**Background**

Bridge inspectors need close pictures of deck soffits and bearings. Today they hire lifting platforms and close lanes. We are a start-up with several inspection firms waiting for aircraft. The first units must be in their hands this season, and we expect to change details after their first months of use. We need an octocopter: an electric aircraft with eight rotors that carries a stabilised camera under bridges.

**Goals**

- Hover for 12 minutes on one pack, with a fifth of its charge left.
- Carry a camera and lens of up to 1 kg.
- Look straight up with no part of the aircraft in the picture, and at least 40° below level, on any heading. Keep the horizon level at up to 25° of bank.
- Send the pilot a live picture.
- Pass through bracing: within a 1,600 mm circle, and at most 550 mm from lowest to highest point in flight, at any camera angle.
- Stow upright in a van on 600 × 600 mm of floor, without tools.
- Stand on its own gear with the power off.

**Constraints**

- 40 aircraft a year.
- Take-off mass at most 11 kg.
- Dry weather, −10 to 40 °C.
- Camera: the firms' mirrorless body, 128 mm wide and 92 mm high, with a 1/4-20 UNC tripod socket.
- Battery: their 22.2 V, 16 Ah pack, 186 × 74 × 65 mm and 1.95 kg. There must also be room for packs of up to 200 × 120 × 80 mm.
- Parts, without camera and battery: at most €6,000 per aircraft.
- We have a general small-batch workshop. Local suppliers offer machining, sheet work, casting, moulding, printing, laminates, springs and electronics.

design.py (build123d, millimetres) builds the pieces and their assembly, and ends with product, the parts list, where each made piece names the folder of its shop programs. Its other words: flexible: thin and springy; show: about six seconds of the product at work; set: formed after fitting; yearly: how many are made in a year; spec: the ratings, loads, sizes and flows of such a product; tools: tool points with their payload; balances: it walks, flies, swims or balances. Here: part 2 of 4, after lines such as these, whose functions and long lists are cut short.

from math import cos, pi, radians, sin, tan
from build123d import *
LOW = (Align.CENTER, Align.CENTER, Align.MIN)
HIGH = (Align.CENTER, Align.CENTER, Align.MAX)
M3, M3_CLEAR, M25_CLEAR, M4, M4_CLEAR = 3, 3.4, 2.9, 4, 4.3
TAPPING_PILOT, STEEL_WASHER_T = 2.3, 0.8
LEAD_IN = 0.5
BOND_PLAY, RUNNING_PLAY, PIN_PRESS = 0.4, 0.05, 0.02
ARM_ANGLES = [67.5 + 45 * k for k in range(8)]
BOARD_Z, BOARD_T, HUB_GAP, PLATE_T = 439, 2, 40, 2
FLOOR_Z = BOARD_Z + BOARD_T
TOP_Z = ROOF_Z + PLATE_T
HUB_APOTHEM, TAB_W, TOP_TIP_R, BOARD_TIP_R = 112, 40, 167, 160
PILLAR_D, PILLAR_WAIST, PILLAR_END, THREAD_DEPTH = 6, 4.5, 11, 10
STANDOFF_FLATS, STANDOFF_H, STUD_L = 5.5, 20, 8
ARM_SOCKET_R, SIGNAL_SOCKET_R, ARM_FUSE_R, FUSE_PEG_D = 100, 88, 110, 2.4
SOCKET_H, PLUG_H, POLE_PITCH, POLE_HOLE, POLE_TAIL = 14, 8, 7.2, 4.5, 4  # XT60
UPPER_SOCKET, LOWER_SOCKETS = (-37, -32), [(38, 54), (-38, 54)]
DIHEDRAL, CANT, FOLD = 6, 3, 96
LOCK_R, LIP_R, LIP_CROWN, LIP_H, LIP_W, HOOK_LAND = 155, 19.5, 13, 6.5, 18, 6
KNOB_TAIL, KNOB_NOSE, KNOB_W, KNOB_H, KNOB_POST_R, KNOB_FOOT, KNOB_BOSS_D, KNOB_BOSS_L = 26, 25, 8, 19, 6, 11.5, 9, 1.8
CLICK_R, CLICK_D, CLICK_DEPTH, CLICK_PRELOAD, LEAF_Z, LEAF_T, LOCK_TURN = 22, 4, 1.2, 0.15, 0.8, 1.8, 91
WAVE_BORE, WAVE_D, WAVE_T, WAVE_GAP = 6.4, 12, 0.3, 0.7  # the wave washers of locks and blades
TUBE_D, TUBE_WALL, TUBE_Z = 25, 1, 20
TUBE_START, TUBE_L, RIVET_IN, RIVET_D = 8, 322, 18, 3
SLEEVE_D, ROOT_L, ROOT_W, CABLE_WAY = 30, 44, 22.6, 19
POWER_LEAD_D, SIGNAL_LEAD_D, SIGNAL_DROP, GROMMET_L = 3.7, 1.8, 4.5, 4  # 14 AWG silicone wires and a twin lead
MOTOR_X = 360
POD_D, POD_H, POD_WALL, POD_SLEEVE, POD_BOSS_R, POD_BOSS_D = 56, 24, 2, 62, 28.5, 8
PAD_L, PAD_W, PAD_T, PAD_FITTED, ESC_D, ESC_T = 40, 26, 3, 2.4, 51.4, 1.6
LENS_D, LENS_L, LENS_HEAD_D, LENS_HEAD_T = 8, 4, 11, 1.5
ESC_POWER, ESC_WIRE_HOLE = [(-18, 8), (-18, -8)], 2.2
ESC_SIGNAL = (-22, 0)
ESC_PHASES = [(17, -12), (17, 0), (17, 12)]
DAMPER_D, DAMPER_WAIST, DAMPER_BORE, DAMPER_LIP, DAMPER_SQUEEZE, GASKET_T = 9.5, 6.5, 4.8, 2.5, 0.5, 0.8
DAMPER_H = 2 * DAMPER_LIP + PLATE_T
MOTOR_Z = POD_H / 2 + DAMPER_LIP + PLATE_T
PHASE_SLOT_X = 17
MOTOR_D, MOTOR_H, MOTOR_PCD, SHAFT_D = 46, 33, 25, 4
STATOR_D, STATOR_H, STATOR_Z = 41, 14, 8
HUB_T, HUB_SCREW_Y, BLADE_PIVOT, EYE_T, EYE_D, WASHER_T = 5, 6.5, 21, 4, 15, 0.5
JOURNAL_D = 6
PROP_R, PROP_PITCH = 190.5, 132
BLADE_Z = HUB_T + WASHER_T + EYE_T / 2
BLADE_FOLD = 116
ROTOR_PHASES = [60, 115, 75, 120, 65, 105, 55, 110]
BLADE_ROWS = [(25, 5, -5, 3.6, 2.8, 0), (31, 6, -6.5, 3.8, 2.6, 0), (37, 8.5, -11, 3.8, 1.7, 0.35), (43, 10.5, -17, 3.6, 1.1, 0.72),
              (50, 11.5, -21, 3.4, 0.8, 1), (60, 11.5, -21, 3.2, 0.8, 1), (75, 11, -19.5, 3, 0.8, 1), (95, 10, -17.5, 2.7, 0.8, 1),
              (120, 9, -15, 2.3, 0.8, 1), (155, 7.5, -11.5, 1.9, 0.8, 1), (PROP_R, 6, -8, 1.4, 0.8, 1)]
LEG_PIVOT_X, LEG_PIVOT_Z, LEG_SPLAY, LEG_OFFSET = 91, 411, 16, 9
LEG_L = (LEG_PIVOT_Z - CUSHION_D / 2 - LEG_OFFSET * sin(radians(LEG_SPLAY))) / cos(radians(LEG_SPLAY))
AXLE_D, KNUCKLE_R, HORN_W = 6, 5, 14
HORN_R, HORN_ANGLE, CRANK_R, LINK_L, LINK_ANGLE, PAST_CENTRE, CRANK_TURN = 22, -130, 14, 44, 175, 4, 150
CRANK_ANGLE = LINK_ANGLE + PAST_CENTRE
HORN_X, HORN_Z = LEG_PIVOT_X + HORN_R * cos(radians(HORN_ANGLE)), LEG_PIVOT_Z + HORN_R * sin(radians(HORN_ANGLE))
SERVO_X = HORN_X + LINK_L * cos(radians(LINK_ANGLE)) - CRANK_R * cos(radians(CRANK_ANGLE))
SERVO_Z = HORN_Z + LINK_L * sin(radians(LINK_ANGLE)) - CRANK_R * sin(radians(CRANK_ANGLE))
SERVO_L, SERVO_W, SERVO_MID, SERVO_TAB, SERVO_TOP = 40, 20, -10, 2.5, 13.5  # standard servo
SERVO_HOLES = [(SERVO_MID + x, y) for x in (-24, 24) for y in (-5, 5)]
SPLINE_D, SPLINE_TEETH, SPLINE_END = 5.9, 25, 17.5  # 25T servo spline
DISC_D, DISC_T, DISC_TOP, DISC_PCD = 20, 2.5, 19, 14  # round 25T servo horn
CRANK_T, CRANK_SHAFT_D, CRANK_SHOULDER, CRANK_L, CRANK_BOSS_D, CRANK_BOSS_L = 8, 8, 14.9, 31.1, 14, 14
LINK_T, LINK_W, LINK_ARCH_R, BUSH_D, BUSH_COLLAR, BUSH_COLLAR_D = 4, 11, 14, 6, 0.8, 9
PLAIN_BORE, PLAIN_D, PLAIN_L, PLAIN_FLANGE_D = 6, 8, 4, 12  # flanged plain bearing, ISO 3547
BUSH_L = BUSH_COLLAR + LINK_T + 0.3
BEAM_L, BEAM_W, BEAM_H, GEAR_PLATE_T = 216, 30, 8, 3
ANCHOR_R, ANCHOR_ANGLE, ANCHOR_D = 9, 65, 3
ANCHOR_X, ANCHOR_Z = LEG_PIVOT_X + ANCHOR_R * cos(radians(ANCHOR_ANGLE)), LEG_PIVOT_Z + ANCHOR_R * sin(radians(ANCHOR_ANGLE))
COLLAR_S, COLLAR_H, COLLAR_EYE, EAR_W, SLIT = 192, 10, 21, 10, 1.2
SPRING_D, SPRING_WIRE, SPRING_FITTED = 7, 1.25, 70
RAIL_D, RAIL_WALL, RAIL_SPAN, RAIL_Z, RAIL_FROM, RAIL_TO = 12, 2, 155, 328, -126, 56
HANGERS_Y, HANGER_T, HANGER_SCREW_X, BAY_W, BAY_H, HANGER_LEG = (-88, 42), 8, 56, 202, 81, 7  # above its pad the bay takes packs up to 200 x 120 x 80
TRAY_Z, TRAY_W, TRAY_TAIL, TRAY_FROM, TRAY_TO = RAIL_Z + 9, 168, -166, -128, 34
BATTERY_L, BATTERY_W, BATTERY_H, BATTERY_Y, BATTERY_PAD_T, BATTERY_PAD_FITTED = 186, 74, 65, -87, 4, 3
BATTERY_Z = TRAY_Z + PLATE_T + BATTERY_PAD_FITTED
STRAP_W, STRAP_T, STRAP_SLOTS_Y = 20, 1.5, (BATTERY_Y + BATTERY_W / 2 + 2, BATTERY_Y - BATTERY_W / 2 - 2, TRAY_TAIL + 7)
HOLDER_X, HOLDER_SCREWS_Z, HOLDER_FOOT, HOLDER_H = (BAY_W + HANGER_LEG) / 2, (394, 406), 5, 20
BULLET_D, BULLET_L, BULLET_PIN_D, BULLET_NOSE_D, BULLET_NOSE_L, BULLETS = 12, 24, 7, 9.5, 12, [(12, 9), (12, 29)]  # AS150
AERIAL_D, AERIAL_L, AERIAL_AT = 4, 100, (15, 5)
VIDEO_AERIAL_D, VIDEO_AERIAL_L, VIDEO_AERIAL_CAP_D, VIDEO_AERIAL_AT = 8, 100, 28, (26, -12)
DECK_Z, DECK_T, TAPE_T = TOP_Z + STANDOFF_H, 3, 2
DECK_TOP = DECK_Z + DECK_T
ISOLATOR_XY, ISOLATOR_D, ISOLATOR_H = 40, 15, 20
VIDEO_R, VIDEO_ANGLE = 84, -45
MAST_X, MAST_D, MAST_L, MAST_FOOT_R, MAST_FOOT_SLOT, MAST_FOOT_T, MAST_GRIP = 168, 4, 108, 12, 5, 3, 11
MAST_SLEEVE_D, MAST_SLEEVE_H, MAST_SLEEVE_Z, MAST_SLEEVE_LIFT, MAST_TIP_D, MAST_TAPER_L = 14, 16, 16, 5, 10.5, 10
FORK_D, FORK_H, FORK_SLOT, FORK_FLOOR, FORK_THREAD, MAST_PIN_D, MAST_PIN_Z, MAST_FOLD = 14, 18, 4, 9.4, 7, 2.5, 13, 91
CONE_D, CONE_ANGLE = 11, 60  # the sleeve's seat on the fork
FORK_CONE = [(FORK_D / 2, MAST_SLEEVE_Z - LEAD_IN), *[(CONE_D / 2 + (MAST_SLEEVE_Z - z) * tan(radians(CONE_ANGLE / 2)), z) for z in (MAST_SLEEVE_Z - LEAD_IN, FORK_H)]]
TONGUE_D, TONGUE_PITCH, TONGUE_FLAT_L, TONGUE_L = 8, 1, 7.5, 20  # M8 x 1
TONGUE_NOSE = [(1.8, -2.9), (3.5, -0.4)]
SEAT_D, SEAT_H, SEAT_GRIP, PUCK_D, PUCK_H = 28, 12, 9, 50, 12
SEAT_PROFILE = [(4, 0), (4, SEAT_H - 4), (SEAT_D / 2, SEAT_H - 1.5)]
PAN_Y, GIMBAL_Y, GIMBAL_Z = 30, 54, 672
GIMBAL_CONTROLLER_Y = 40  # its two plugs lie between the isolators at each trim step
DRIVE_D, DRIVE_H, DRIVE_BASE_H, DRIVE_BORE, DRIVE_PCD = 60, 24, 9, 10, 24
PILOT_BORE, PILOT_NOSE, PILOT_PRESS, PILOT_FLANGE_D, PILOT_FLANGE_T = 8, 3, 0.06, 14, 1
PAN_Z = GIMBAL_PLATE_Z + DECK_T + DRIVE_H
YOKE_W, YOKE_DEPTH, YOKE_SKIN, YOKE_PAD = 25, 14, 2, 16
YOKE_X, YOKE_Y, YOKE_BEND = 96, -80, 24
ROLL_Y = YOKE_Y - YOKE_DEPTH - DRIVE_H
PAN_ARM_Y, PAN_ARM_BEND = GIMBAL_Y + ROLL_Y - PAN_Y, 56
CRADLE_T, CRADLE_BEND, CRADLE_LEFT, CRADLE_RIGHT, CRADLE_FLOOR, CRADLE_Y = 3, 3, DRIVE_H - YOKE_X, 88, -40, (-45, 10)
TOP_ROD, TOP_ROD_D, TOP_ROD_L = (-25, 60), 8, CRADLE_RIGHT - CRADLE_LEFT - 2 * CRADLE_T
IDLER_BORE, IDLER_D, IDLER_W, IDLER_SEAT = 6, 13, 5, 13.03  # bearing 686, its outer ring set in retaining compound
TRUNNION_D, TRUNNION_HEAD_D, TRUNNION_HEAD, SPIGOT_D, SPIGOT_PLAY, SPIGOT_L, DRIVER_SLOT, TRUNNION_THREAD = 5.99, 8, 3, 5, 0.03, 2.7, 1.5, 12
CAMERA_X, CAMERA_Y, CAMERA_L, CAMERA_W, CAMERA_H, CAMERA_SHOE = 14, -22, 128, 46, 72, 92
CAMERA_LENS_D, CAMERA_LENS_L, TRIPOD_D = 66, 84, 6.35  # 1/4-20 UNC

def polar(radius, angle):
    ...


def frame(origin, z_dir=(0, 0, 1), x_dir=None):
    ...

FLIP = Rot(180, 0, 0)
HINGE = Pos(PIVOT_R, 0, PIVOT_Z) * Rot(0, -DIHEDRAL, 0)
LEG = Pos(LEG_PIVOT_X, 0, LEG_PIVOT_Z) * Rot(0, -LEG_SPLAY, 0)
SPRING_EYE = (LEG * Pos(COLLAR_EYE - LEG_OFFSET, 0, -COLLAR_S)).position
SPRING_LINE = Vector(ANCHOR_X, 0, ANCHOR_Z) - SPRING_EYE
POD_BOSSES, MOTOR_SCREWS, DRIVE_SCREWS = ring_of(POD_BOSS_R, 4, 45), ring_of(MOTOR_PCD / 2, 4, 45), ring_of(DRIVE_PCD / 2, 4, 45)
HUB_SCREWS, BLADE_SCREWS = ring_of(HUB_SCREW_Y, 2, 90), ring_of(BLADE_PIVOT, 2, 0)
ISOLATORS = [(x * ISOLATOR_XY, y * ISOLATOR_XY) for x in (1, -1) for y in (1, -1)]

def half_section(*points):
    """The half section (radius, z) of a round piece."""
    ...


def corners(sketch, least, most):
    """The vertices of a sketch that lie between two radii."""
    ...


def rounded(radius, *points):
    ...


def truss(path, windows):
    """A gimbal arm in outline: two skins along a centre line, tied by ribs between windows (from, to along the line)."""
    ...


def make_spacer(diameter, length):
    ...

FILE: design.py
def spider(hub_r, reach, width, blend):
    """A disc with four rounded arms on the diagonals."""
    with BuildSketch(mode=Mode.PRIVATE) as star:
        Circle(hub_r)
        with PolarLocations(reach / 2, 4, 45):
            SlotCenterToCenter(reach, width)
        fillet([v for v in corners(star, hub_r - 0.01, hub_r + 0.01) if abs(v.Y) > 0.1], blend)
    return star.sketch


def make_mast_foot():
    outline = spider(9, MAST_FOOT_R + MAST_FOOT_SLOT, 7, 2.2)
    with BuildPart() as foot:
        with BuildSketch():
            add(outline)
            with PolarLocations(MAST_FOOT_R + MAST_FOOT_SLOT / 2, 4, 45):
                SlotCenterToCenter(MAST_FOOT_SLOT, M3_CLEAR, mode=Mode.SUBTRACT)
        extrude(amount=MAST_FOOT_T)
        Hole(M3_CLEAR / 2)
    return foot.part


def make_mast_fork():
    section = half_section((0, 0), (FORK_D / 2, 0), *FORK_CONE, (0, FORK_H))
    with BuildPart() as fork:
        revolve(section, Axis.Z)
        with Locations((0, 0, FORK_FLOOR)):
            Box(FORK_SLOT, 2 * FORK_D, FORK_H, align=LOW, mode=Mode.SUBTRACT)
        with Locations(frame((0, 0, MAST_PIN_Z), (1, 0, 0))):
            Hole((MAST_PIN_D - PIN_PRESS) / 2)
        with Locations(FLIP):
            Hole(M3 / 2, FORK_THREAD)
    return fork.part


def make_mast_tongue():
    """Holds the rod and swings in the fork; its origin is the pin."""
    r = TONGUE_D / 2
    section = half_section((0, TONGUE_NOSE[0][1]), *TONGUE_NOSE, (TONGUE_NOSE[-1][0], TONGUE_FLAT_L), (r, TONGUE_FLAT_L), (r, TONGUE_L - LEAD_IN), (r - LEAD_IN, TONGUE_L), (0, TONGUE_L))
    with BuildPart() as tongue:
        revolve(section, Axis.Z)
        with Locations((0, 0, TONGUE_FLAT_L)), GridLocations(FORK_SLOT - 2 * RUNNING_PLAY + TONGUE_D, 0, 2, 1):
            Box(TONGUE_D, 2 * TONGUE_D, TONGUE_L, align=HIGH, mode=Mode.SUBTRACT)
        with Locations(Plane.YZ):
            Hole((MAST_PIN_D + RUNNING_PLAY) / 2)
        with Locations((0, 0, TONGUE_L)):
            Hole(MAST_D / 2 + 0.05, MAST_GRIP)
    return tongue.part


def make_mast_sleeve():
    """Screwed down the tongue, its cone seats on the fork, draws the prongs together and clamps the mast upright."""
    r, thread = MAST_SLEEVE_D / 2, TONGUE_D / 2
    section = half_section((CONE_D / 2, 0), (r, 0), (r, MAST_SLEEVE_H - MAST_TAPER_L), (MAST_TIP_D / 2, MAST_SLEEVE_H), (thread, MAST_SLEEVE_H),
                           (thread, (CONE_D / 2 - thread) / tan(radians(CONE_ANGLE / 2))))
    with BuildPart() as sleeve:
        revolve(section, Axis.Z)
    return sleeve.part


def make_mast_rod():
    with BuildPart() as rod:
        Cylinder(MAST_D / 2, MAST_L, align=LOW)
    return rod.part


def make_antenna_seat():
    section = half_section((0, 0), *SEAT_PROFILE, (SEAT_D / 2, SEAT_H), (0, SEAT_H))
    with BuildPart() as seat:
        revolve(section, Axis.Z)
        with Locations(FLIP):
            Hole(MAST_D / 2 + 0.05, SEAT_GRIP)
    return seat.part


# ---------------------------------------------------------------- gimbal

def make_gimbal_plate():
    outline = spider(DRIVE_D / 2 + 3, Vector(ISOLATORS[0]).length, 22, 8)
    with BuildPart() as plate:
        extrude(outline, DECK_T)
        Hole(DRIVE_BORE / 2)
        with Locations(*DRIVE_SCREWS):
            Hole(M3_CLEAR / 2)
        with Locations(*ISOLATORS):
            Hole(M4_CLEAR / 2)
    return plate.part


def make_pan_arm():
    """From the pan motor's top (the origin) back and up to the roll motor."""
    mid, back, rise, over = YOKE_DEPTH / 2, PAN_ARM_Y - YOKE_DEPTH / 2, GIMBAL_Z - PAN_Z, YOKE_PAD - 2
    with BuildLine() as centre:
        FilletPolyline((over, mid), (back, mid), (back, rise + over), radius=PAN_ARM_BEND)
    outline = truss(centre.wire(), [(34 + 31.5 * k, 52.5 + 31.5 * k) for k in range(5)])
    with BuildPart() as arm:
        with BuildSketch(Plane.YZ):
            add(outline)
        extrude(amount=YOKE_W / 2, both=True)
        with Locations(Pos(0, 0, mid), frame((0, back, rise), (0, 1, 0), (1, 0, 0))):
            Hole(DRIVE_BORE / 2, mid)
            with Locations(*DRIVE_SCREWS):
                Hole(M3_CLEAR / 2, mid)
    return arm.part


def make_roll_yoke():
    mid, over = YOKE_DEPTH / 2, YOKE_PAD - 2
    side, back = YOKE_X + mid, YOKE_Y - mid
    with BuildLine() as centre:
        FilletPolyline((side, over), (side, back), (-side, back), (-side, over), radius=YOKE_BEND)
    path = centre.wire()
    right = [(34 + 38 * k, 59 + 38 * k) for k in range(4)]
    outline = truss(path, right + [(path.length - end, path.length - start) for start, end in right])
    with BuildPart() as yoke:
        extrude(outline, YOKE_W / 2, both=True)
        with Locations(frame((0, back, 0), (0, 1, 0), (1, 0, 0)), frame((-side, 0, 0), (1, 0, 0), (0, 1, 0))):
            Hole(DRIVE_BORE / 2, mid)
            with Locations(*DRIVE_SCREWS):
                Hole(M3_CLEAR / 2, mid)
        with Locations(frame((side + mid, 0, 0), (1, 0, 0))):
            CounterBoreHole(5.5, IDLER_SEAT / 2, YOKE_DEPTH - 2, YOKE_DEPTH)
            CounterSinkHole(IDLER_SEAT / 2, IDLER_SEAT / 2 + LEAD_IN, 1, 90)
    return yoke.part


def cradle_side():
    """Outline (y, z) of the cradle's two walls, run on below the floor."""
    rear, front = CRADLE_Y
    with BuildSketch(mode=Mode.PRIVATE) as side:
        Polygon((rear, -50), (front, -50), (front, -24), (20, -12), (20, 12), (TOP_ROD[0] + 6, TOP_ROD[1] + 7), (TOP_ROD[0] - 8, TOP_ROD[1] + 7), (rear, 20), align=None)
        fillet([v for v in side.vertices() if v.Y > -40], 6)
    return side.sketch


CRADLE_WINDOW = [(-38, -20), (-19, -20), (-19, 18), (-8, 24), (-25, 50), (-38, 18)]


def make_camera_cradle():
    side, window = cradle_side(), rounded(4, *CRADLE_WINDOW)
    with BuildPart() as cradle:
        with BuildSketch(Plane.XZ):
            with Locations(((CRADLE_LEFT + CRADLE_RIGHT) / 2, CRADLE_FLOOR + 100)):
                RectangleRounded(CRADLE_RIGHT - CRADLE_LEFT, 200 + 2 * CRADLE_T, CRADLE_BEND + CRADLE_T)
                RectangleRounded(CRADLE_RIGHT - CRADLE_LEFT - 2 * CRADLE_T, 200, CRADLE_BEND, mode=Mode.SUBTRACT)
        extrude(amount=60, both=True)
        with BuildSketch(Plane.YZ):
            add(side)
            add(window, mode=Mode.SUBTRACT)
            with Locations(TOP_ROD):
                Circle(M3_CLEAR / 2, mode=Mode.SUBTRACT)
            Circle(SPIGOT_D / 2, mode=Mode.SUBTRACT)  # reamed in line with the motor's pilot after bending
        extrude(amount=100, both=True, mode=Mode.INTERSECT)
        with Locations(Plane.YZ.offset(CRADLE_LEFT)):
            Hole(DRIVE_BORE / 2, CRADLE_T)
            with Locations(*DRIVE_SCREWS):
                Hole(M3_CLEAR / 2, CRADLE_T)
        with BuildSketch(Plane.XY.offset(CRADLE_FLOOR)):  # balancing slot for a 1/4-20 UNC screw
            with Locations((CAMERA_X, CAMERA_Y)):
                SlotCenterToCenter(18, 6.6, rotation=90)
        extrude(amount=-CRADLE_T, mode=Mode.SUBTRACT)
    return cradle.part


def make_top_rod():
    return make_spacer(TOP_ROD_D, TOP_ROD_L)


def make_shoe_clamp():
    """Grips the top rod (along x); it is turned on the rod until its toe bears on the camera's flash shoe."""
    drop = TOP_ROD[1] - CRADLE_FLOOR - CAMERA_SHOE
    outline = rounded(2, (-7, 1.8 - drop), (10, -drop), (14, -drop), (14, 7), (-7, 7))
    with BuildPart() as clamp:
        with BuildSketch(Plane.YZ):
            add(outline)
            Circle(TOP_ROD_D / 2 + 0.02, mode=Mode.SUBTRACT)
            with Locations((8, 2.5)):
                Rectangle(14, SLIT, mode=Mode.SUBTRACT)
        extrude(amount=18, both=True)
        with Locations((0, 8.5)):
            Hole(TAPPING_PILOT / 2)
        with Locations((0, 8.5, 7)):
            Hole(1.6, 4.5)
    return clamp.part


TRUNNION_L = YOKE_X + 2 + IDLER_W - CRADLE_RIGHT + 0.8  # the head stands clear by more than the bent cradle's width strays


def make_tilt_trunnion():
    """Its spigot centres it in the cradle's wall; a driver holds its head while the screw is tightened."""
    r, spigot, head = TRUNNION_D / 2, (SPIGOT_D - SPIGOT_PLAY) / 2, TRUNNION_L + TRUNNION_HEAD
    section = half_section((0, -SPIGOT_L), (spigot - 0.3, -SPIGOT_L), (spigot, 0.3 - SPIGOT_L), (spigot, 0), (r, 0), (r, TRUNNION_L),
                           (TRUNNION_HEAD_D / 2, TRUNNION_L), (TRUNNION_HEAD_D / 2, head), (0, head))
    with BuildPart() as trunnion:
        revolve(section, Axis.Z)
        with Locations((0, 0, head)):
            Box(DRIVER_SLOT, 10, DRIVER_SLOT, align=HIGH, mode=Mode.SUBTRACT)
        with Locations(Pos(0, 0, -SPIGOT_L) * FLIP):
            Hole(M3 / 2, TRUNNION_THREAD)
    return trunnion.part


def make_pilot(wall):
    """Pressed through a wall, it centres the motor behind it by its bore, and shields the cable."""
    seat, nose, bore, end = (DRIVE_BORE + PILOT_PRESS) / 2, (DRIVE_BORE - RUNNING_PLAY) / 2, PILOT_BORE / 2, -wall - PILOT_NOSE
    section = half_section((bore, end), (nose - 0.3, end), (nose, end + 0.3), (nose, LEAD_IN - wall), (seat, 2 * LEAD_IN - wall), (seat, 0), (PILOT_FLANGE_D / 2, 0),
                           (PILOT_FLANGE_D / 2, PILOT_FLANGE_T), (bore + LEAD_IN, PILOT_FLANGE_T), (bore, PILOT_FLANGE_T - LEAD_IN))
    with BuildPart() as pilot:
        revolve(section, Axis.Z)
    return pilot.part


def make_plate_pilot():
    return make_pilot(DECK_T)


def make_yoke_pilot():
    return make_pilot(YOKE_DEPTH)


# ---------------------------------------------------------------- bought units

def make_motor_base():
    section = half_section((4.5, 0), (20, 0), (22, 2), (22, 4.5), (7, 4.5), (7, 23), (4.5, 23), (4.5, 19), (3.5, 19), (3.5, 6), (4.5, 6))
    with BuildPart() as base:
        revolve(section, Axis.Z)
        with Locations(*MOTOR_SCREWS):
            Hole(M3 / 2)
        with BuildSketch():  # air inlets; the phase leads leave through one
            with PolarLocations(PHASE_SLOT_X, 4):
                SlotOverall(14, 4.5, rotation=90)
        extrude(amount=5, mode=Mode.SUBTRACT)
    return base.part


def make_motor_stator():
    with BuildPart() as stator:  # 24 wound teeth
        with BuildSketch():
            Circle(STATOR_D / 2)
            Circle(7, mode=Mode.SUBTRACT)
            with PolarLocations(17, 24, 7.5):
                Rectangle(9, 0.8, mode=Mode.SUBTRACT)
        extrude(amount=STATOR_H)
        with Locations((0, 0, STATOR_H / 2)), PolarLocations(16.2, 24):
            Box(5.5, 2.4, STATOR_H + 4)
    return stator.part


def make_motor_bell():
    r, top = MOTOR_D / 2, STATOR_Z + STATOR_H
    section = half_section((0, 1), (2.8, 1), (2.8, 1.9), (SHAFT_D / 2 - 0.02, 1.9), (SHAFT_D / 2 - 0.02, 23.1), (2.8, 23.1), (2.8, 26), (10, 26), (10, 28.5), (r - 3.5, 28.5), (r - 1.2, 24.5), (r - 1.2, 5.5), (r, 5.5),
                           (r, 24), (r - 0.5, 25), (r - 2, 30), (11, 30), (10.5, MOTOR_H), (SHAFT_D / 2 - 0.02, MOTOR_H), (SHAFT_D / 2 - 0.02, MOTOR_H + 3.5), (1.5, MOTOR_H + 4), (0, MOTOR_H + 4))
    with BuildPart() as bell:
        revolve(section, Axis.Z)
        with Locations((0, 0, top)), PolarLocations(STATOR_D / 2 + 0.95, 22):  # magnets
            Box(1.3, 4.6, STATOR_H, align=HIGH)
        with Locations((0, 0, 26.9)), PolarLocations(r - 2, 14):  # fan
            Box(7, 6.5, 2.8, mode=Mode.SUBTRACT)
        with Locations(*[(x, y, MOTOR_H) for x, y in HUB_SCREWS]):
            Hole(M3 / 2, 7)
    return bell.part


def blade_underside(row, y, hand):
    """A point of the blade's flat underside. hand: 1 turns anticlockwise, -1 clockwise."""
    radius, _, _, thickness, _, share = row
    return Vector(radius - BLADE_PIVOT, hand * y, y * share * PROP_PITCH / (2 * pi * radius) - thickness / 2)


def blade_section(row):
    _, lead, trail, thickness, land, _ = row
    nose, tail = blade_underside(row, lead, 1), blade_underside(row, trail, 1)
    camber = ((0, 0), (0.1, 0.62), (0.32, 1), (0.65, 0.68), (1, 0))
    back = [nose + (tail - nose) * along + Vector(0, 0, land + (thickness - land) * rise) for along, rise in camber]
    with BuildLine(mode=Mode.PRIVATE) as aerofoil:
        Spline(*back)
        Polyline(back[-1], tail, nose, back[0])
    return Face(aerofoil.wire())


def make_anticlockwise_blade():
    sections = [blade_section(row) for row in BLADE_ROWS]
    with BuildPart() as blade:
        loft(sections, ruled=True)
        Cylinder(EYE_D / 2, EYE_T)
        Hole(JOURNAL_D / 2 + 0.1)
        with BuildSketch(Plane.XY.offset(1.2)):  # oval recess in the root
            with Locations((12.5, 0.5)):
                Ellipse(3.5, 2.5)
        extrude(amount=EYE_T, mode=Mode.SUBTRACT)
    return blade.part


def make_clockwise_blade():
    other_hand = make_anticlockwise_blade()
    with BuildPart() as blade:
        mirror(other_hand, Plane.XZ)
    return blade.part


def make_thermal_pad():
    """Lies under the transistors, clear of the solder joints."""
    with BuildPart() as pad:
        Box(PAD_W, PAD_L, PAD_T, align=LOW)
        Hole(LENS_D / 2)
    return pad.part


def make_ring(bore, outside, height):
    with BuildPart() as ring:
        Cylinder(outside / 2, height, align=LOW)
        Hole(bore / 2)
    return ring.part


def make_wave_washer():
    """As fitted: one bow, pressed down to its gap, where it gives 28 N."""
    bow = (WAVE_D ** 2 / 8) / (WAVE_GAP - WAVE_T) + WAVE_GAP
    with BuildPart() as washer:
        with BuildSketch(Plane.YZ), Locations((0, WAVE_GAP - bow)):
            Circle(bow)
            Circle(bow - WAVE_T, mode=Mode.SUBTRACT)
        extrude(amount=WAVE_D, both=True)
        Cylinder(WAVE_D / 2, 4 * WAVE_GAP, mode=Mode.INTERSECT)
        Hole(WAVE_BORE / 2)
    return washer.part


def make_motor_damper():
    r, waist, bore = DAMPER_D / 2, DAMPER_WAIST / 2, DAMPER_BORE / 2
    low, high = -DAMPER_SQUEEZE, DAMPER_H + DAMPER_SQUEEZE
    section = half_section((bore, low), (r, low), (r, DAMPER_LIP), (waist, DAMPER_LIP), (waist, DAMPER_H - DAMPER_LIP), (r, DAMPER_H - DAMPER_LIP), (r, high), (bore, high))
    with BuildPart() as damper:
        revolve(section, Axis.Z)
    return damper.part


def make_servo_case():
    """z = 0 is the underside of the tabs; the shaft is the z axis."""
    with BuildPart() as case:
        with BuildSketch(Plane.XY.offset(-26.5)):
            with Locations((SERVO_MID, 0)):
                RectangleRounded(SERVO_L, SERVO_W, 2)
        extrude(amount=38)
        with Locations((SERVO_MID, 0)):
            Box(55, SERVO_W - 2, SERVO_TAB, align=LOW)
        Cylinder(7, SERVO_TOP, align=LOW)
        with Locations((0, 0, SERVO_TOP)):
            Hole((SPLINE_D + RUNNING_PLAY) / 2, 6)
        with Locations(*SERVO_HOLES):
            Hole(2.1)
    return case.part


def servo_spline():
    with BuildSketch(mode=Mode.PRIVATE) as teeth:
        Polygon(*[polar(SPLINE_D / 2 - (0.35 if k % 2 else 0.05), 180 * k / SPLINE_TEETH) for k in range(2 * SPLINE_TEETH)], align=None)
    return teeth.sketch.moved(Pos(0, 0, SERVO_TOP))


def make_servo_output():
    teeth = servo_spline()
    with BuildPart() as shaft:
        with Locations((0, 0, SERVO_TOP)):
            Cylinder(SPLINE_D / 2, 5.9, align=HIGH)
        extrude(teeth, SPLINE_END - SERVO_TOP)
        with Locations((0, 0, SPLINE_END)):
            Hole(M3 / 2, 7)
    return shaft.part


def make_servo_disc():
    teeth = servo_spline()
    with BuildPart() as disc:
        with Locations((0, 0, DISC_TOP)):
            Cylinder(DISC_D / 2, DISC_T, align=HIGH)
            Cylinder(4.5, DISC_TOP - SERVO_TOP - 0.5, align=HIGH)
        extrude(teeth, SPLINE_END - SERVO_TOP, mode=Mode.SUBTRACT)
        Hole(1.6)
        with PolarLocations(DISC_PCD / 2, 4):
            Hole(M3 / 2)
    return disc.part


def make_crank_bearing():
    bore, r, flange = PLAIN_BORE / 2, PLAIN_D / 2 + 0.025, GEAR_PLATE_T - PLAIN_L
    section = half_section((bore, flange), (PLAIN_FLANGE_D / 2, flange), (PLAIN_FLANGE_D / 2, 0), (r, 0), (r, GEAR_PLATE_T - 0.5), (r - 0.3, GEAR_PLATE_T), (bore, GEAR_PLATE_T))
    with BuildPart() as bearing:
        revolve(section, Axis.Z)
    return bearing.part


def make_leg_spring():
    """From the loop on the leg's collar (the origin) up the coil and its long tail to the loop on the anchor pin."""
    wire, loop, span = SPRING_WIRE / 2, ANCHOR_D / 2 + SPRING_WIRE / 2, SPRING_LINE.length
    r, top = SPRING_D / 2, SPRING_FITTED - 6
    section = half_section((0, 1.7), (wire, 1.7), (wire, 5), (r, 7), (r, top), (wire, top + 2), (wire, span - loop), (0, span - loop))
    with BuildPart() as spring:
        revolve(section, Axis.Z)
        with BuildSketch(Plane.XZ):
            for height, pin in ((0, 2.5), (span, ANCHOR_D)):
                with Locations((0, height)):
                    Circle(pin / 2 + SPRING_WIRE)
                    Circle(pin / 2 + 0.02, mode=Mode.SUBTRACT)
        extrude(amount=wire + 0.05, both=True)
    return spring.part


def make_drive_stator():
    section = half_section((DRIVE_BORE / 2, 0), (DRIVE_D / 2 - 2, 0), (DRIVE_D / 2, 2), (DRIVE_D / 2, DRIVE_BASE_H - 1), (26, DRIVE_BASE_H - 1), (26, 16), (DRIVE_BORE / 2, 16))
    with BuildPart() as stator:
        revolve(section, Axis.Z)
        with Locations(*DRIVE_SCREWS):
            Hole(M3 / 2, 7)
    return stator.part


def make_drive_rotor():
    r = DRIVE_D / 2
    section = half_section((DRIVE_BORE / 2, 16.1), (26.3, 16.1), (26.3, DRIVE_BASE_H), (r, DRIVE_BASE_H), (r, DRIVE_H - 2), (r - 2, DRIVE_H), (DRIVE_BORE / 2, DRIVE_H))
    with BuildPart() as rotor:
        revolve(section, Axis.Z)
        with Locations(*[(x, y, DRIVE_H) for x, y in DRIVE_SCREWS]):
            Hole(M3 / 2, 7)
    return rotor.part


def make_standoff():
    with BuildPart() as standoff:
        with BuildSketch():
            RegularPolygon(STANDOFF_FLATS / 2, 6, major_radius=False)
        extrude(amount=STANDOFF_H)
        Cylinder(M3 / 2, STUD_L, align=HIGH)
        with Locations((0, 0, STANDOFF_H)):
            Hole(M3 / 2, THREAD_DEPTH)
    return standoff.part


def make_isolator():
    r, h = ISOLATOR_D / 2, ISOLATOR_H
    section = half_section((0, 0), (r, 0), (r, 3), (r - 1.5, 6), (r - 1.5, h - 6), (r, h - 3), (r, h), (0, h))
    with BuildPart() as isolator:
        revolve(section, Axis.Z)
        with Locations(FLIP, Pos(0, 0, h)):
            Hole(M4 / 2, 6)
    return isolator.part


def make_camera():
    """Mirrorless camera with its lens toward +y; the origin is the tripod socket."""
    r, front = CAMERA_LENS_D / 2, CAMERA_LENS_L
    barrel = half_section((0, 0), (r - 3, 0), (r - 3, 8), (r - 1, 10), (r - 1, 22), (r, 22), (r, 46), (r - 1, 46), (r - 1, 54), (r, 54), (r, 68), (r - 1, 68),
                          (r + 1, front), (r - 2, front), (r - 6, front - 8), (0, front - 5))
    mount = frame((0, CAMERA_W / 2, -CRADLE_FLOOR), (0, 1, 0))
    with BuildPart() as camera:
        with BuildSketch():
            RectangleRounded(CAMERA_L, CAMERA_W, 7)
            with Locations((CAMERA_L / 2 - 14, 12)):  # grip
                RectangleRounded(28, 60, 12)
        extrude(amount=CAMERA_H)
        chamfer(camera.edges().group_by(Axis.Z)[-1], 2)
        with BuildSketch(Plane.XZ):  # viewfinder
            with Locations((0, CAMERA_H - 2)):
                Trapezoid(52, CAMERA_SHOE - CAMERA_H + 2, 62, align=(Align.CENTER, Align.MIN))
        extrude(amount=CAMERA_W / 2 - 3, both=True)
        with Locations((36, -6, CAMERA_H), (54, -10, CAMERA_H), (-44, -4, CAMERA_H)):  # dials
            Cylinder(8, 6, align=LOW)
        with Locations((50, 28, CAMERA_H)):
            Cylinder(5, 3, align=LOW)
        with Locations((-10, -CAMERA_W / 2, 33)):  # screen
            Box(76, 2, 50, mode=Mode.SUBTRACT)
        revolve(barrel.moved(mount), Axis(mount.position, (0, 1, 0)))
        Hole(TRIPOD_D / 2, 7)
    return camera.part


def make_module(length, width, height, back=(), front=(), left=(), right=()):
    """A cased electronics module, with a socket at each place given along its four walls."""
    with BuildPart() as module:
        Box(length, width, height, align=LOW)
        fillet(module.edges().filter_by(Axis.Z), 3)
        chamfer(module.edges().group_by(Axis.Z)[-1], 1)
        sockets = [*[Pos(x, s * width / 2) for s, row in ((-1, back), (1, front)) for x in row], *[Pos(s * length / 2, y) * Rot(0, 0, 90) for s, row in ((-1, left), (1, right)) for y in row]]
        with Locations((0, 0, height / 2)), Locations(*sockets):
            Box(7, 4, 4, mode=Mode.SUBTRACT)
    return module.part


def make_satellite_antenna():
    with BuildPart() as puck:
        Cylinder(PUCK_D / 2, PUCK_H, align=LOW)
        fillet(puck.edges().sort_by(Axis.Z)[-1], 6)
        chamfer(puck.edges().sort_by(Axis.Z)[0], 2)
    return puck.part


def make_battery():
    with BuildPart() as pack:
        Box(BATTERY_L, BATTERY_W, BATTERY_H, align=LOW)
        fillet(pack.edges(), 4)
    return pack.part


def make_battery_strap():
    """A closed loop round the battery and the tray; z = 0 is the tray's underside."""
    height = BATTERY_Z + BATTERY_H - TRAY_Z
    with BuildPart() as strap:
        with BuildSketch(Plane.YZ) as loop:
            with Locations((0, height / 2)):
                Rectangle(BATTERY_W + 2 * STRAP_T, height + 2 * STRAP_T)
                Rectangle(BATTERY_W, height, mode=Mode.SUBTRACT)
            levels = loop.vertices().group_by(Axis.Y)
            fillet(levels[2], 4)
            fillet(loop.vertices().group_by(Axis.Y)[-1], 4 + STRAP_T)
            fillet(loop.vertices().group_by(Axis.Y)[0], STRAP_T)
        extrude(amount=STRAP_W / 2, both=True)
    return strap.part


def xt60_outline(inset):
    """The keyed section of an XT60 plug; its poles lie along y."""
    x, y = 4 - inset, 8 - inset
    with BuildSketch(mode=Mode.PRIVATE) as outline:
        Polygon((x, y), (-x, y), (-x, 2.5 - y), (2 - x, -y), (x - 2, -y), (x, 2.5 - y), align=None)
    return outline.sketch


def make_power_socket():
    outside, mouth = xt60_outline(0), xt60_outline(0.8)
    with BuildPart() as socket:
        extrude(outside, SOCKET_H)
        extrude(mouth.moved(Pos(0, 0, SOCKET_H)), -7, mode=Mode.SUBTRACT)
        with GridLocations(0, POLE_PITCH, 1, 2):  # solder tails
            Cylinder(POLE_HOLE / 2 - 0.1, POLE_TAIL, align=HIGH)
    return socket.part


def make_power_plug():
    outside, nose = xt60_outline(0), xt60_outline(0.8)
    with BuildPart() as plug:
        extrude(outside, PLUG_H)
        extrude(nose, -7)
    return plug.part


def make_bullet_socket():
    """The female half; z = 0 is the face that the other half meets. Its contact lies inside the insulating nose."""
    r, nose, bore = BULLET_D / 2, BULLET_NOSE_D / 2, BULLET_PIN_D / 2
    section = half_section((0, 0), (bore, 0), (bore, -BULLET_NOSE_L), (nose - LEAD_IN, -BULLET_NOSE_L), (nose, LEAD_IN - BULLET_NOSE_L), (nose, 0), (r, 0), (r, BULLET_L - 2), (4, BULLET_L), (0, BULLET_L))
    with BuildPart() as socket:
        revolve(section, Axis.Z)
    return socket.part


def make_bullet_plug():
    """The male half; its pin stands back inside the shroud."""
    r, shroud, pin, floor = BULLET_D / 2, BULLET_NOSE_D / 2 + 0.1, BULLET_PIN_D / 2, BULLET_NOSE_L + 0.5
    section = half_section((0, 2), (pin - LEAD_IN, 2), (pin, 2 + LEAD_IN), (pin, floor), (shroud, floor), (shroud, 0), (r, 0), (r, BULLET_L - 2), (4, BULLET_L), (0, BULLET_L))
    with BuildPart() as plug:
        revolve(section, Axis.Z)
    return plug.part


def make_aerial():
    section = half_section((0, -AERIAL_L), (1.2, -AERIAL_L), (AERIAL_D / 2, -40), (AERIAL_D / 2, 0), (3, 0), (3, 5), (0, 5))
    with BuildPart() as aerial:
        revolve(section, Axis.Z)
    return aerial.part


def make_video_aerial():
    """Connector barrel, stem and cap; z = 0 is its top."""
    barrel, cap, end = VIDEO_AERIAL_D / 2, VIDEO_AERIAL_CAP_D / 2, -VIDEO_AERIAL_L
    section = half_section((0, end), (cap - 3, end), (cap, end + 3), (cap, end + 11), (4, end + 15), (2, end + 20), (2, -26), (barrel, -22), (barrel, 0), (0, 0))
    with BuildPart() as aerial:
        revolve(section, Axis.Z)
    return aerial.part


def make_rail_cap():
    r = RAIL_D / 2
    section = half_section((0, 0), (r - 0.2, 0), (r - 0.2, -8), (r + 1.2, -8), (r + 1.2, 0.5), (r - 0.5, 2), (0, 2))
    with BuildPart() as cap:
        revolve(section, Axis.Z)
    return cap.part


# ---------------------------------------------------------------- standard parts

def make_cap_screw(d, length, head_d, head_h=None):
    with BuildPart() as screw:
        Cylinder(head_d / 2, head_h or d, align=LOW)
        Cylinder(d / 2, length, align=HIGH)
        with BuildSketch(Plane.XY.offset(head_h or d)):
            RegularPolygon(0.4 * d, 6, major_radius=False)
        extrude(amount=-0.55 * (head_h or d), mode=Mode.SUBTRACT)
    return screw.part


def make_button_screw(d, length):
    rim, height = 0.95 * d, 0.55 * d
    section = half_section((0, -length), (d / 2, -length), (d / 2, 0), (rim, 0), (rim, 0.4), (0.43 * d, height), (0, height))
    with BuildPart() as screw:
        revolve(section, Axis.Z)
        with BuildSketch(Plane.XY.offset(height)):
            RegularPolygon((d + 1) / 4, 6, major_radius=False)
        extrude(amount=-d / 3, mode=Mode.SUBTRACT)
    return screw.part

def make_tapping_screw(length):
    section = half_section((0, -length), (0.3, -length), (1.45, 2.3 - length), (1.45, 0), (2.75, 0), (2.75, 1.4), (1.8, 2.4), (0, 2.4))
    with BuildPart() as screw:
        revolve(section, Axis.Z)
        with Locations((0, 0, 2.4)):
            Box(3, 0.7, 2.6, mode=Mode.SUBTRACT)
            Box(0.7, 3, 2.6, mode=Mode.SUBTRACT)
    return screw.part


def make_lock_nut(d, flats, hex_h, height):
    with BuildPart() as nut:
        with BuildSketch():
            RegularPolygon(flats / 2, 6, major_radius=False)
        extrude(amount=hex_h)
        Cylinder(flats / 2 - 0.3, height, align=LOW)
        Hole(d / 2)
    return nut.part


def make_pin(d, length, align=LOW):
    with BuildPart() as pin:
        Cylinder(d / 2, length, align=align)
        chamfer(pin.edges().filter_by(GeomType.CIRCLE), 0.3)
    return pin.part


def make_rivet():
    """A blind rivet as set from outside, with the bore that its mandrel leaves."""
    grip, r = (SLEEVE_D - TUBE_D) / 2 + TUBE_WALL + 0.2, RIVET_D / 2
    section = half_section((0, -grip - 3), (1.3, -grip - 3), (2.2, -grip - 1), (2.1, -grip), (r, -grip), (r, 0), (3.1, 0), (3.1, 0.3), (2, 0.9), (0.9, 1.1), (0.9, -2), (0, -2))
    with BuildPart() as rivet:
        revolve(section, Axis.Z)
    return rivet.part


# ---------------------------------------------------------------- places

def both(place):
    """A place on the right side and its mirror image, for a piece that is symmetric about its own y = 0."""
    plane = Plane(place)
    origin, x_dir, z_dir = (Vector(-v.X, v.Y, v.Z) for v in (plane.origin, plane.x_dir, plane.z_dir))
    return [place, frame(origin, z_dir, x_dir)]


def each_side(*places):
    return [both(place)[side] for side in (0, 1) for place in places]


def forward(x, y, z):
    return frame((x, y, z), (0, 1, 0), (1, 0, 0))


def aft(x, y, z):
    return frame((x, y, z), (0, -1, 0), (1, 0, 0))


STATIONS = [Rot(0, 0, angle) for angle in ARM_ANGLES]
ARMS = [station * HINGE for station in STATIONS]
PODS = [arm * Pos(MOTOR_X, 0, TUBE_Z) * Rot(-CANT if k % 2 else CANT, 0, 0) for k, arm in enumerate(ARMS)]
MOTORS = [pod * Pos(0, 0, MOTOR_Z) for pod in PODS]
PROPS = [motor * Rot(0, 0, phase) * Pos(0, 0, MOTOR_H) for motor, phase in zip(MOTORS, ROTOR_PHASES)]
BLADES = [Rot(0, 0, turn) * Pos(BLADE_PIVOT, 0, BLADE_Z) for turn in (0, 180)]
GIMBAL = Pos(0, GIMBAL_Y, GIMBAL_Z)
LEG_AXIS = LEG * Pos(-LEG_OFFSET, 0, 0)
TEE = LEG_AXIS * Pos(0, 0, -LEG_L) * Rot(0, 0, 90)
GEAR_FACE = BEAM_W / 2 + GEAR_PLATE_T
SERVO = forward(SERVO_X, -GEAR_FACE - SERVO_TAB, SERVO_Z)
SERVO_SHAFT = SERVO * Rot(0, 0, -CRANK_ANGLE)
CRANK = forward(SERVO_X, HORN_W / 2 - CRANK_T, SERVO_Z) * Rot(0, 0, -CRANK_ANGLE)
LINK = Pos(HORN_X, (HORN_W + BUSH_COLLAR + BUSH_L) / 2, HORN_Z) * Rot(0, 180 - LINK_ANGLE, 0) * Pos(-LINK_L, 0, 0)
LINK_PINS = [LINK * forward(x, -(BUSH_COLLAR + BUSH_L) / 2, 0) for x in (0, LINK_L)]
GEAR_CASE = forward(0, GEAR_FACE, SERVO_Z)
HOLDER_Z = sum(HOLDER_SCREWS_Z) / 2
PLUG_HOLDER = Pos(HOLDER_X, HANGERS_Y[0] - HANGER_T / 2, HOLDER_Z)
AERIAL_HOLDERS = [Pos(-HOLDER_X, HANGERS_Y[0] - HANGER_T / 2, HOLDER_Z) * Rot(0, 180, 0), Pos(HOLDER_X, HANGERS_Y[1] + HANGER_T / 2, HOLDER_Z) * FLIP]
AERIALS = [(holder * Pos(AERIAL_AT[0], -AERIAL_AT[1], -HOLDER_H / 2)).position for holder in AERIAL_HOLDERS]
VIDEO_AERIAL = PLUG_HOLDER * Pos(VIDEO_AERIAL_AT[0], -VIDEO_AERIAL_AT[1], HOLDER_H / 2)
BULLET_PLACES = [PLUG_HOLDER * Pos(x, -y, -BULLET_L / 2) for x, y in BULLETS]
SOCKETS = [*[station * Pos(ARM_SOCKET_R, 0, FLOOR_Z) for station in STATIONS], Pos(*UPPER_SOCKET, FLOOR_Z),
           *[Pos(x, y, BOARD_Z) * Rot(0, 0, 90) * FLIP for x, y in LOWER_SOCKETS]]
CONTROLLER, INERTIAL_UNIT = Pos(0, 0, TOP_Z), Pos(0, 0, FLOOR_Z)
POWER_UNIT, RECEIVER = Pos(0, 50, FLOOR_Z), Pos(0, 60, BOARD_Z) * FLIP
GIMBAL_CONTROLLER = Pos(-66, GIMBAL_CONTROLLER_Y, DECK_TOP) * Rot(0, 0, 90)
VIDEO_LINK = Rot(0, 0, VIDEO_ANGLE) * Pos(VIDEO_R, 0, DECK_TOP) * Rot(0, 0, 90)
STATUS_LAMP = Rot(0, 0, VIDEO_ANGLE) * Pos(HUB_APOTHEM - 6, 16, FLOOR_Z) * Rot(0, 0, 90)
GYRO, VIDEO_CONVERTER = (GIMBAL * Pos(-46, y, CRADLE_FLOOR - CRADLE_T) * FLIP for y in (-4, -30))
TAPED = [POWER_UNIT, RECEIVER, INERTIAL_UNIT, CONTROLLER, GIMBAL_CONTROLLER, VIDEO_LINK * Pos(-19, 0), VIDEO_LINK * Pos(19, 0), GYRO, VIDEO_CONVERTER]
ON_TAPE = Pos(0, 0, TAPE_T)
FORK = Pos(MAST_X, 0, DECK_TOP + MAST_FOOT_T)
MAST_Z = DECK_TOP + MAST_FOOT_T + MAST_PIN_Z + TONGUE_L - MAST_GRIP
PUCK_Z = MAST_Z + MAST_L - SEAT_GRIP + SEAT_H
DRIVES = [Pos(0, PAN_Y, PAN_Z - DRIVE_H), GIMBAL * forward(0, ROLL_Y, 0), GIMBAL * frame((-YOKE_X, 0, 0), (1, 0, 0), (0, 1, 0))]
TOP_ROD_AT = GIMBAL * Pos(0, *TOP_ROD)


# ---------------------------------------------------------------- words for the product's description

def point(place, *offset):
    return list((place * Pos(*offset or (0, 0, 0))).position)


def way(place, *direction):
    return list((place * Pos(*direction)).position - place.position)


def copies(name, count, of=1):
    """The names of the copies that belong to arm or side number `of`."""
    return [f"{name}-{(of - 1) * count + k + 1}" for k in range(count)]


def put(names, side=None, travel=40):
    step = {"put": [names] if isinstance(names, str) else names}
    return {**step, "from": list(side), "travel": travel} if side else step


def lead(diameter, colour, *runs):
    """A cable through runs of (body, place, points)."""
    spots = [(body, Vector(point(place, *p))) for body, place, points in runs for p in points]
    spans = [(b - a).normalized() for (_, a), (_, b) in zip(spots, spots[1:])]
    ways = [(before + after).normalized() for before, after in zip(spans[:1] + spans, spans + spans[-1:])]
    return {"d": diameter, "finish": f"{colour} rubber", "through": [[body, list(at), list(along)] for (body, at), along in zip(spots, ways)]}


def tube_name(n):
    return f"{'Odd' if n % 2 else 'Even'} arm tube-{(n + 1) // 2}"


def blade_names(n):
    return copies("Anticlockwise blade" if n % 2 else "Clockwise blade", 2, (n + 1) // 2)


def cover_name(n):
    return f"Nose propeller cover-{n}" if n < 3 else f"Propeller cover-{n - 2}"


UP, DOWN, FRONT, BACK, RIGHT, LEFT = (0, 0, 1), (0, 0, -1), (0, 1, 0), (0, -1, 0), (1, 0, 0), (-1, 0, 0)
POLES = (("red", 1), ("black", -1))
POWER_WAVE = [(0, 0, SOCKET_H + PLUG_H), (2, 2, 31), (11, 9, 33), (18, 15, 20), (26, 14, 6), (39, 4, 8), (50, 0, 20), (61, 0, 24)]
SIGNAL_WAVE = [(0, 0, 0), (0, 0, 22), (6, 0, 35), (20, 0, 35), (31, 0, 24), (41, 0, 14), (54, 0, 7), (64, 0, 14), (74, 0, 19.5)]


def arm_unit(n):
    """Arm number n with its lock, motor and propeller."""
    station, arm, pod, prop = STATIONS[n - 1], ARMS[n - 1], PODS[n - 1], PROPS[n - 1]
    out, top, under, right = way(arm, *RIGHT), way(pod, *UP), way(pod, *DOWN), way(station, *BACK)
    root, knob, tube, housing, sink = f"Arm root-{n}", f"Lock knob-{n}", tube_name(n), f"Motor pod-{n}", f"Heat sink-{n}"
    motor = [f"Motor base-{n}", f"Motor stator-{n}", *copies("Motor bearing", 2, n)]
    blades, body = dict(zip((f"blade {n}a", f"blade {n}b"), blade_names(n))), f"arm {n}"
    lower, upper, waves = (copies(name, 2, n) for name in ("Lower blade washer", "Upper blade washer", "Blade wave washer"))
    opening = station * Rot(0, 0, 22.5 if n % 2 else -22.5)
    board_top = PAD_FITTED + ESC_T - POD_H / 2
    return {
        "bodies": {body: [root, tube, housing, sink, *motor, *copies("Tube rivet", 2, n), *[f"{name}-{n}" for name in ("Root grommet", "Speed controller", "Thermal pad", "Lamp lens", "Motor plate")],
                          *[copy for name in ("Heat sink screw", "Motor damper", "Damper sleeve", "Damper screw", "Motor screw, thread lock") for copy in copies(name, 4, n)]],
                   f"rotor {n}": [f"Motor bell-{n}", f"Propeller hub-{n}", cover_name(n), *lower, *upper, *waves, *copies("Propeller hub screw, thread lock", 2, n), *copies("Blade screw, thread lock", 2, n)],
                   f"lock {n}": [knob, f"Lock wave washer-{n}", f"Lock washer-{n}", f"Lock screw-{n}"], **{name: [blade] for name, blade in blades.items()}},
        "joins": [[tube, root, "glue"], [tube, housing, "glue"], [f"Lamp lens-{n}", sink, "glue"], [f"Thermal pad-{n}", sink, "glue"], [f"Root grommet-{n}", root, "press"]],
        "joints": [{"name": f"lock {n}", "type": "hinge", "on": "hub", "moves": f"lock {n}", "at": point(station, LOCK_R, 0, TOP_Z), "axis": UP, "range": [-LOCK_TURN, LOCK_TURN],
                    "holds_by": [knob, "Top plate-1"]},
                   {"name": f"fold {n}", "type": "hinge", "on": "hub", "moves": body, "at": point(arm), "axis": way(station, *FRONT), "range": [0, FOLD],
                    "after": {f"lock {n}": 90, f"rotor {n}": 90 - ROTOR_PHASES[n - 1]}, "holds_by": [knob, root]},  # the propeller is first turned across the arm
                   {"name": f"rotor {n}", "type": "hinge", "on": body, "moves": f"rotor {n}", "at": point(MOTORS[n - 1], 0, 0, STATOR_Z), "axis": top},
                   *[{"name": name, "type": "hinge", "on": f"rotor {n}", "moves": name, "at": point(prop * place), "axis": top, "range": [-BLADE_FOLD, BLADE_FOLD],
                      "holds_by": [washer, blade]} for (name, blade), place, washer in zip(blades.items(), BLADES, upper)]],
        "stops": [{"joint": f"fold {n}", "at": angle, "between": [root, f"{stop}-{n}"]} for angle, stop in ((0, "Left cheek"), (FOLD, "Arm buffer"))],
        "limbs": [{"name": f"click {n}", "of": knob, "box": [[-KNOB_TAIL - 1, -5, -2], [-KNOB_POST_R - 0.2, 5, 3]],
                   "at": point(station, LOCK_R - KNOB_POST_R - 0.2, 0, TOP_Z + LEAF_Z + LEAF_T / 2), "axis": way(station, *FRONT), "range": [0, 6]}],
        "followers": [{"joint": f"click {n}", "between": [f"click {n}", "Top plate-1"], "toward": -1}],
        "drives": [{"joint": f"rotor {n}", "by": [f"Motor stator-{n}", f"Motor bell-{n}"], "rated": 0.5, "peak": 0.9, "speed": 8880 * 6}],  # the speed without load; the peak is reached only while speeding up
        # between the plates each lead lies in a wave, which the folding arm draws out
        "cables": [*[lead(POWER_LEAD_D, colour, ("hub", station * Pos(ARM_SOCKET_R, y, FLOOR_Z), [(along, s * aside, up) for along, aside, up in POWER_WAVE]),
                          (body, arm, [(TUBE_START - GROMMET_L, y, TUBE_Z), (TUBE_START + 4, y, TUBE_Z), (280, y, TUBE_Z - 2)]), (body, pod, [(-34, y, 2), (x - 3.5, pad * 0.85, -1), (x, pad, board_top)]))
                     for (colour, s), y, (x, pad) in zip(POLES, (POLE_PITCH / 2, -POLE_PITCH / 2), ESC_POWER)],
                   lead(SIGNAL_LEAD_D, "brown", ("hub", station * Pos(SIGNAL_SOCKET_R, 0, FLOOR_Z), SIGNAL_WAVE),
                        (body, arm, [(x, 0, TUBE_Z - SIGNAL_DROP) for x in (TUBE_START - GROMMET_L, TUBE_START + 4, 280)]), (body, pod, [(-33, 0, -2), (ESC_SIGNAL[0] - 2.5, 0, -3), (*ESC_SIGNAL, board_top)])),
                   *[lead(POWER_LEAD_D, colour, (body, pod, [(x, y, board_top), (x - 2, y * 0.85, -1), (PHASE_SLOT_X - 0.5, y / 3, 11), (PHASE_SLOT_X, y / 3, MOTOR_Z + STATOR_Z - 2)]))
                     for colour, (x, y) in zip(("red", "black", "blue"), ESC_PHASES)]],
        "order": [{"group": f"motor {n}", "steps": [
                       put(f"Motor plate-{n}"), put(copies("Motor damper", 4, n), top), put(copies("Damper sleeve", 4, n), top), put([*motor, f"Motor bell-{n}"], top),
                       put(copies("Motor screw, thread lock", 4, n), under)]},
                  {"group": body, "steps": [
                       put(tube), put(root, way(arm, *LEFT), 50), put(housing, out, 50), put(f"Tube rivet-{2 * n - 1}", way(arm, *UP)), put(f"Tube rivet-{2 * n}", top),
                       put(f"Root grommet-{n}", way(arm, *LEFT)), put(f"@motor {n}", top), put(copies("Damper screw", 4, n), top),
                       # the leads hang out of the open pod; the board is slid up them to its seat, and they are soldered and trimmed on its underside
                       put(f"Speed controller-{n}", under), put(f"Thermal pad-{n}", under), put(sink, under), put(f"Lamp lens-{n}", under), put(copies("Heat sink screw", 4, n), under),
                       put(f"Propeller hub-{n}", top), put(copies("Propeller hub screw, thread lock", 2, n), top),
                       put(lower, top), put(blade_names(n), top), put(upper, top), put(waves, top), put(cover_name(n), top), put(copies("Blade screw, thread lock", 2, n), top)]},
                  {"put": [f"@{body}"], "path": [[0, 0, -5], way(station, 40, 0, 0)]}, put(f"Pivot screw, thread lock-{n}", right),
                  {"put": [f"Power plug-{n}"], "path": [[0, 0, 10], list(Vector(point(opening, ARM_SOCKET_R, 0)) - Vector(point(station, ARM_SOCKET_R, 0))), way(opening, 80, 0, 0)]}]}


def gear_unit(n, side):
    """One leg with its retract linkage. With the gear down the crank stands past centre, so the ground's load holds it on its stop."""
    s = 1 if n == 1 else -1
    leg, crank, link = f"{side} leg", f"{side} crank", f"{side} link"
    socket, tube, tee, skid = (f"{name}-{n}" for name in ("Leg socket", "Leg tube", "Skid tee", "Skid"))
    bushes, pins = copies("Link bush", 2, n), copies("Link screw, thread lock", 2, n)
    along, outboard, inboard = (way(both(LEG)[n - 1], *direction) for direction in (DOWN, RIGHT, LEFT))
    return {
        "bodies": {leg: [socket, tube, tee, skid, bushes[1], pins[1], f"Link washer-{2 * n}", *[copy for name in ("Skid cushion", "Clamp screw", "Clamp nut", "Leg nut") for copy in copies(name, 2, n)],
                         *[f"{name}-{n}" for name in ("Spring collar", "Collar rivet", "Leg bolt", "Skid screw")]],
                   crank: [*[f"{name}-{n}" for name in ("Servo output", "Servo disc", "Disc screw, thread lock", "Crank", "Crank washer", "Crank screw, thread lock")],
                           *copies("Dog screw, thread lock", 2, n), bushes[0], pins[0], f"Link washer-{2 * n - 1}"], link: [f"Link-{n}"]},
        "joins": [[tee, tube, "clamp"], [tee, skid, "glue"], [f"Spring collar-{n}", tube, "clamp"], *[[cushion, skid, "press"] for cushion in copies("Skid cushion", 2, n)],
                  [f"Anchor pin-{n}", f"Rear gear plate-{n}", "press"], *[[bearing, "Front gear plate-1", "press"] for bearing in copies("Crank bearing", 2, n)]],
        "joints": [{"name": crank, "type": "hinge", "on": "hub", "moves": crank, "at": [s * SERVO_X, (BEAM_W + CRANK_BOSS_L) / 2, SERVO_Z], "axis": [0, s, 0], "range": [0, CRANK_TURN], "lifted": True},
                   {"name": link, "type": "hinge", "on": crank, "moves": link, "at": point(both(LINK)[n - 1]), "axis": [0, s, 0]},
                   {"name": leg, "type": "hinge", "on": "hub", "moves": leg, "at": [s * LEG_PIVOT_X, 0, LEG_PIVOT_Z], "axis": [0, -s, 0]}],
        "loops": [{"between": [link, leg], "at": point(both(LINK)[n - 1], LINK_L, 0, 0), "axis": FRONT}],
        "stops": [{"joint": crank, "at": 0, "between": [f"Link-{n}", f"Crank-{n}"]}],
        "springs": [{"copy": f"Leg spring-{n}", "from": ["hub", [s * ANCHOR_X, 0, ANCHOR_Z]], "to": [leg, [s * SPRING_EYE.X, 0, SPRING_EYE.Z]]}],
        "drives": [{"joint": crank, "by": [f"Servo case-{n}", f"Servo output-{n}"], "rated": 1.2, "peak": 2.5, "speed": 60}],
        "order": [{"group": leg, "steps": [
                       put(tube), put(f"Spring collar-{n}", along, 230), put(f"Collar rivet-{n}", inboard), put(tee, along), put(skid, FRONT, 260),
                       put(f"Skid cushion-{2 * n - 1}", FRONT), put(f"Skid cushion-{2 * n}", BACK),
                       put([f"Skid screw-{n}", f"Clamp screw-{2 * n - 1}"], outboard), put([f"Leg nut-{2 * n}", f"Clamp nut-{2 * n - 1}"], inboard)]},
                  put(f"@{leg}", along), put(f"Leg bolt-{n}", BACK), put(f"Leg nut-{2 * n - 1}", FRONT, 8), put(f"Leg spring-{n}", (s, 0, 0)), put(f"Anchor pin-{n}", FRONT),
                  put(f"Clamp screw-{2 * n}", FRONT), put(f"Clamp nut-{2 * n}", BACK)]}


def bracket_steps(n):
    """A hinge bracket is pressed together, slid on its tab as far as its toes, and screwed."""
    out, left, right = (way(STATIONS[n - 1], *direction) for direction in (RIGHT, FRONT, BACK))
    return [{"group": f"bracket {n}", "steps": [put(f"Stop shaft-{n}"), put(f"Arm buffer-{n}", left), put(f"Left cheek-{n}", left), put(f"Right cheek-{n}", right)]},
            put(f"@bracket {n}", out), put(copies("Bottom screw, thread lock", 2, n), DOWN)]


def retract_groups(n):
    """One side's linkage, and its servo with the driving disc."""
    return [{"group": f"linkage {n}", "steps": [put(f"Link-{n}"), put(copies("Link bush", 2, n), BACK), put([f"Crank-{n}", f"Leg socket-{n}"], BACK),
                                                put(copies("Link washer", 2, n), FRONT), put(copies("Link screw, thread lock", 2, n), FRONT)]},
            {"group": f"servo {n}", "steps": [put([f"Servo case-{n}", f"Servo output-{n}"]), put(f"Servo disc-{n}", FRONT),
                                              put([f"Disc screw, thread lock-{n}", *copies("Dog screw, thread lock", 2, n)], FRONT)]}]


def hub_unit():
    """The power board with all that is screwed to it, closed by the top plate."""
    plate_screws, axle_screws = copies("Gear plate screw, thread lock", 8), copies("Axle screw, thread lock", 4)
    return {
        # plugs are pushed in by hand, and held by their sprung contacts
        "joins": [*[[socket, "Power board-1", "solder"] for socket in copies("Power socket", 11)], *[[f"Power plug-{k}", f"Power socket-{k}", "press"] for k in range(1, 12)],
                  *[[f"Stop shaft-{n}", f"{hand} cheek-{n}", "press"] for n in range(1, 9) for hand in ("Left", "Right")], *[[f"Arm buffer-{n}", f"Stop shaft-{n}", "press"] for n in range(1, 9)],
                  *[[f"Rail clamp-{k}", f"Rail-{(k + 1) // 2}", "clamp"] for k in range(1, 5)], *[[f"Rail cap-{k}", f"Rail-{(k + 1) // 2}", "press"] for k in range(1, 5)],
                  *[[piece, "Plug holder-1", "glue"] for piece in ("Battery socket-1", "Battery minus plug-1", "Video aerial-1")], *[[f"Aerial-{k}", f"Aerial holder-{k}", "glue"] for k in (1, 2)],
                  ["Battery plug-1", "Battery socket-1", "press"], ["Battery minus plug-1", "Battery minus socket-1", "press"],
                  *[[tape, piece, "glue"] for tape, pair in (("Mounting tape-1", ("Power unit-1", "Power board-1")), ("Mounting tape-2", ("Receiver-1", "Power board-1")),
                                                             ("Mounting tape-3", ("Inertial unit-1", "Power board-1")), ("Lamp tape-1", ("Status lamp-1", "Power board-1"))) for piece in pair]],
        "order": [*retract_groups(1), *retract_groups(2),
                  {"group": "front plate", "steps": [put("Front gear plate-1"), put(copies("Crank bearing", 4)[::2], BACK), put(copies("Crank bearing", 4)[1::2], FRONT)]},
                  {"group": "retracts", "steps": [
                       put("Gear beam-1"), put(copies("Rear gear plate", 2), BACK), put(plate_screws[:4], BACK), put(copies("Leg axle", 2), FRONT), put(axle_screws[:2], BACK),
                       put("@linkage 1", FRONT), put("@linkage 2", FRONT), put("@front plate", FRONT), put(plate_screws[4:] + axle_screws[2:], FRONT),
                       put(copies("Crank washer", 2), FRONT), put(copies("Crank screw, thread lock", 2), FRONT),
                       put("@servo 1", BACK), put("@servo 2", BACK), put(copies("Servo screw, thread lock", 8), BACK),
                       put("Gear board case-1", FRONT), put("Gear board-1", FRONT), put("Gear board lid-1", FRONT), put(copies("Case screw, thread lock", 2), FRONT)]},
                  {"group": "battery bay", "steps": [
                       put(copies("Rail", 2)), put("Hanger-1", BACK, 60), put(["Rail clamp-1", "Rail clamp-3"], BACK), put(["Rail clamp-2", "Rail clamp-4"], FRONT), put("Battery tray-1", BACK, 170),
                       put(copies("Tray screw", 4), UP), put(copies("Tray nut", 4), DOWN), put("Hanger-2", FRONT), put(copies("Rail set screw, thread lock", 4), DOWN),
                       put(["Rail cap-1", "Rail cap-3"], BACK), put(["Rail cap-2", "Rail cap-4"], FRONT),
                       put(["Plug holder-1", "Aerial holder-1"], BACK), put("Aerial holder-2", FRONT), put(copies("Holder screw, thread lock", 4), BACK), put(copies("Holder screw, thread lock", 2, 3), FRONT),
                       put(["Battery socket-1", "Battery minus plug-1"], UP), put(copies("Aerial", 2), UP, 120), put("Video aerial-1", DOWN)]},
                  put("Power board-1"), put(copies("Power socket", 9), UP), put(["Power socket-10", "Power socket-11"], DOWN), put(["Power plug-10", "Power plug-11"], DOWN),
                  *[step for n in range(1, 9) for step in bracket_steps(n)],
                  *[step for k in range(1, 5) for step in (put(f"Pillar-{k}", UP), put(f"Bottom screw, thread lock-{16 + k}", DOWN))],
                  put("Mounting tape-2", DOWN), put("Receiver-1", DOWN), put("@retracts", DOWN), put(copies("Beam screw, thread lock", 6), UP),
                  *[step for k in range(1, 9) for step in (put(f"Pillar-{4 + k}", UP), put(f"Beam arm screw, thread lock-{k}", DOWN))],
                  put("@battery bay", DOWN, 120), put(copies("Hanger screw, thread lock", 4), UP),
                  put("Power plug-9", UP), put(["Mounting tape-1", "Mounting tape-3", "Lamp tape-1"], UP), put(["Power unit-1", "Inertial unit-1", "Status lamp-1"], UP),
                  {"group": "top", "steps": [put("Top plate-1"), put(copies("Lock knob", 8), UP), put(copies("Lock wave washer", 8), DOWN), put(copies("Lock washer", 8), DOWN), put(copies("Lock screw", 8), DOWN)]},
                  put("@top", UP), put(copies("Top screw, thread lock", 24), UP)]}
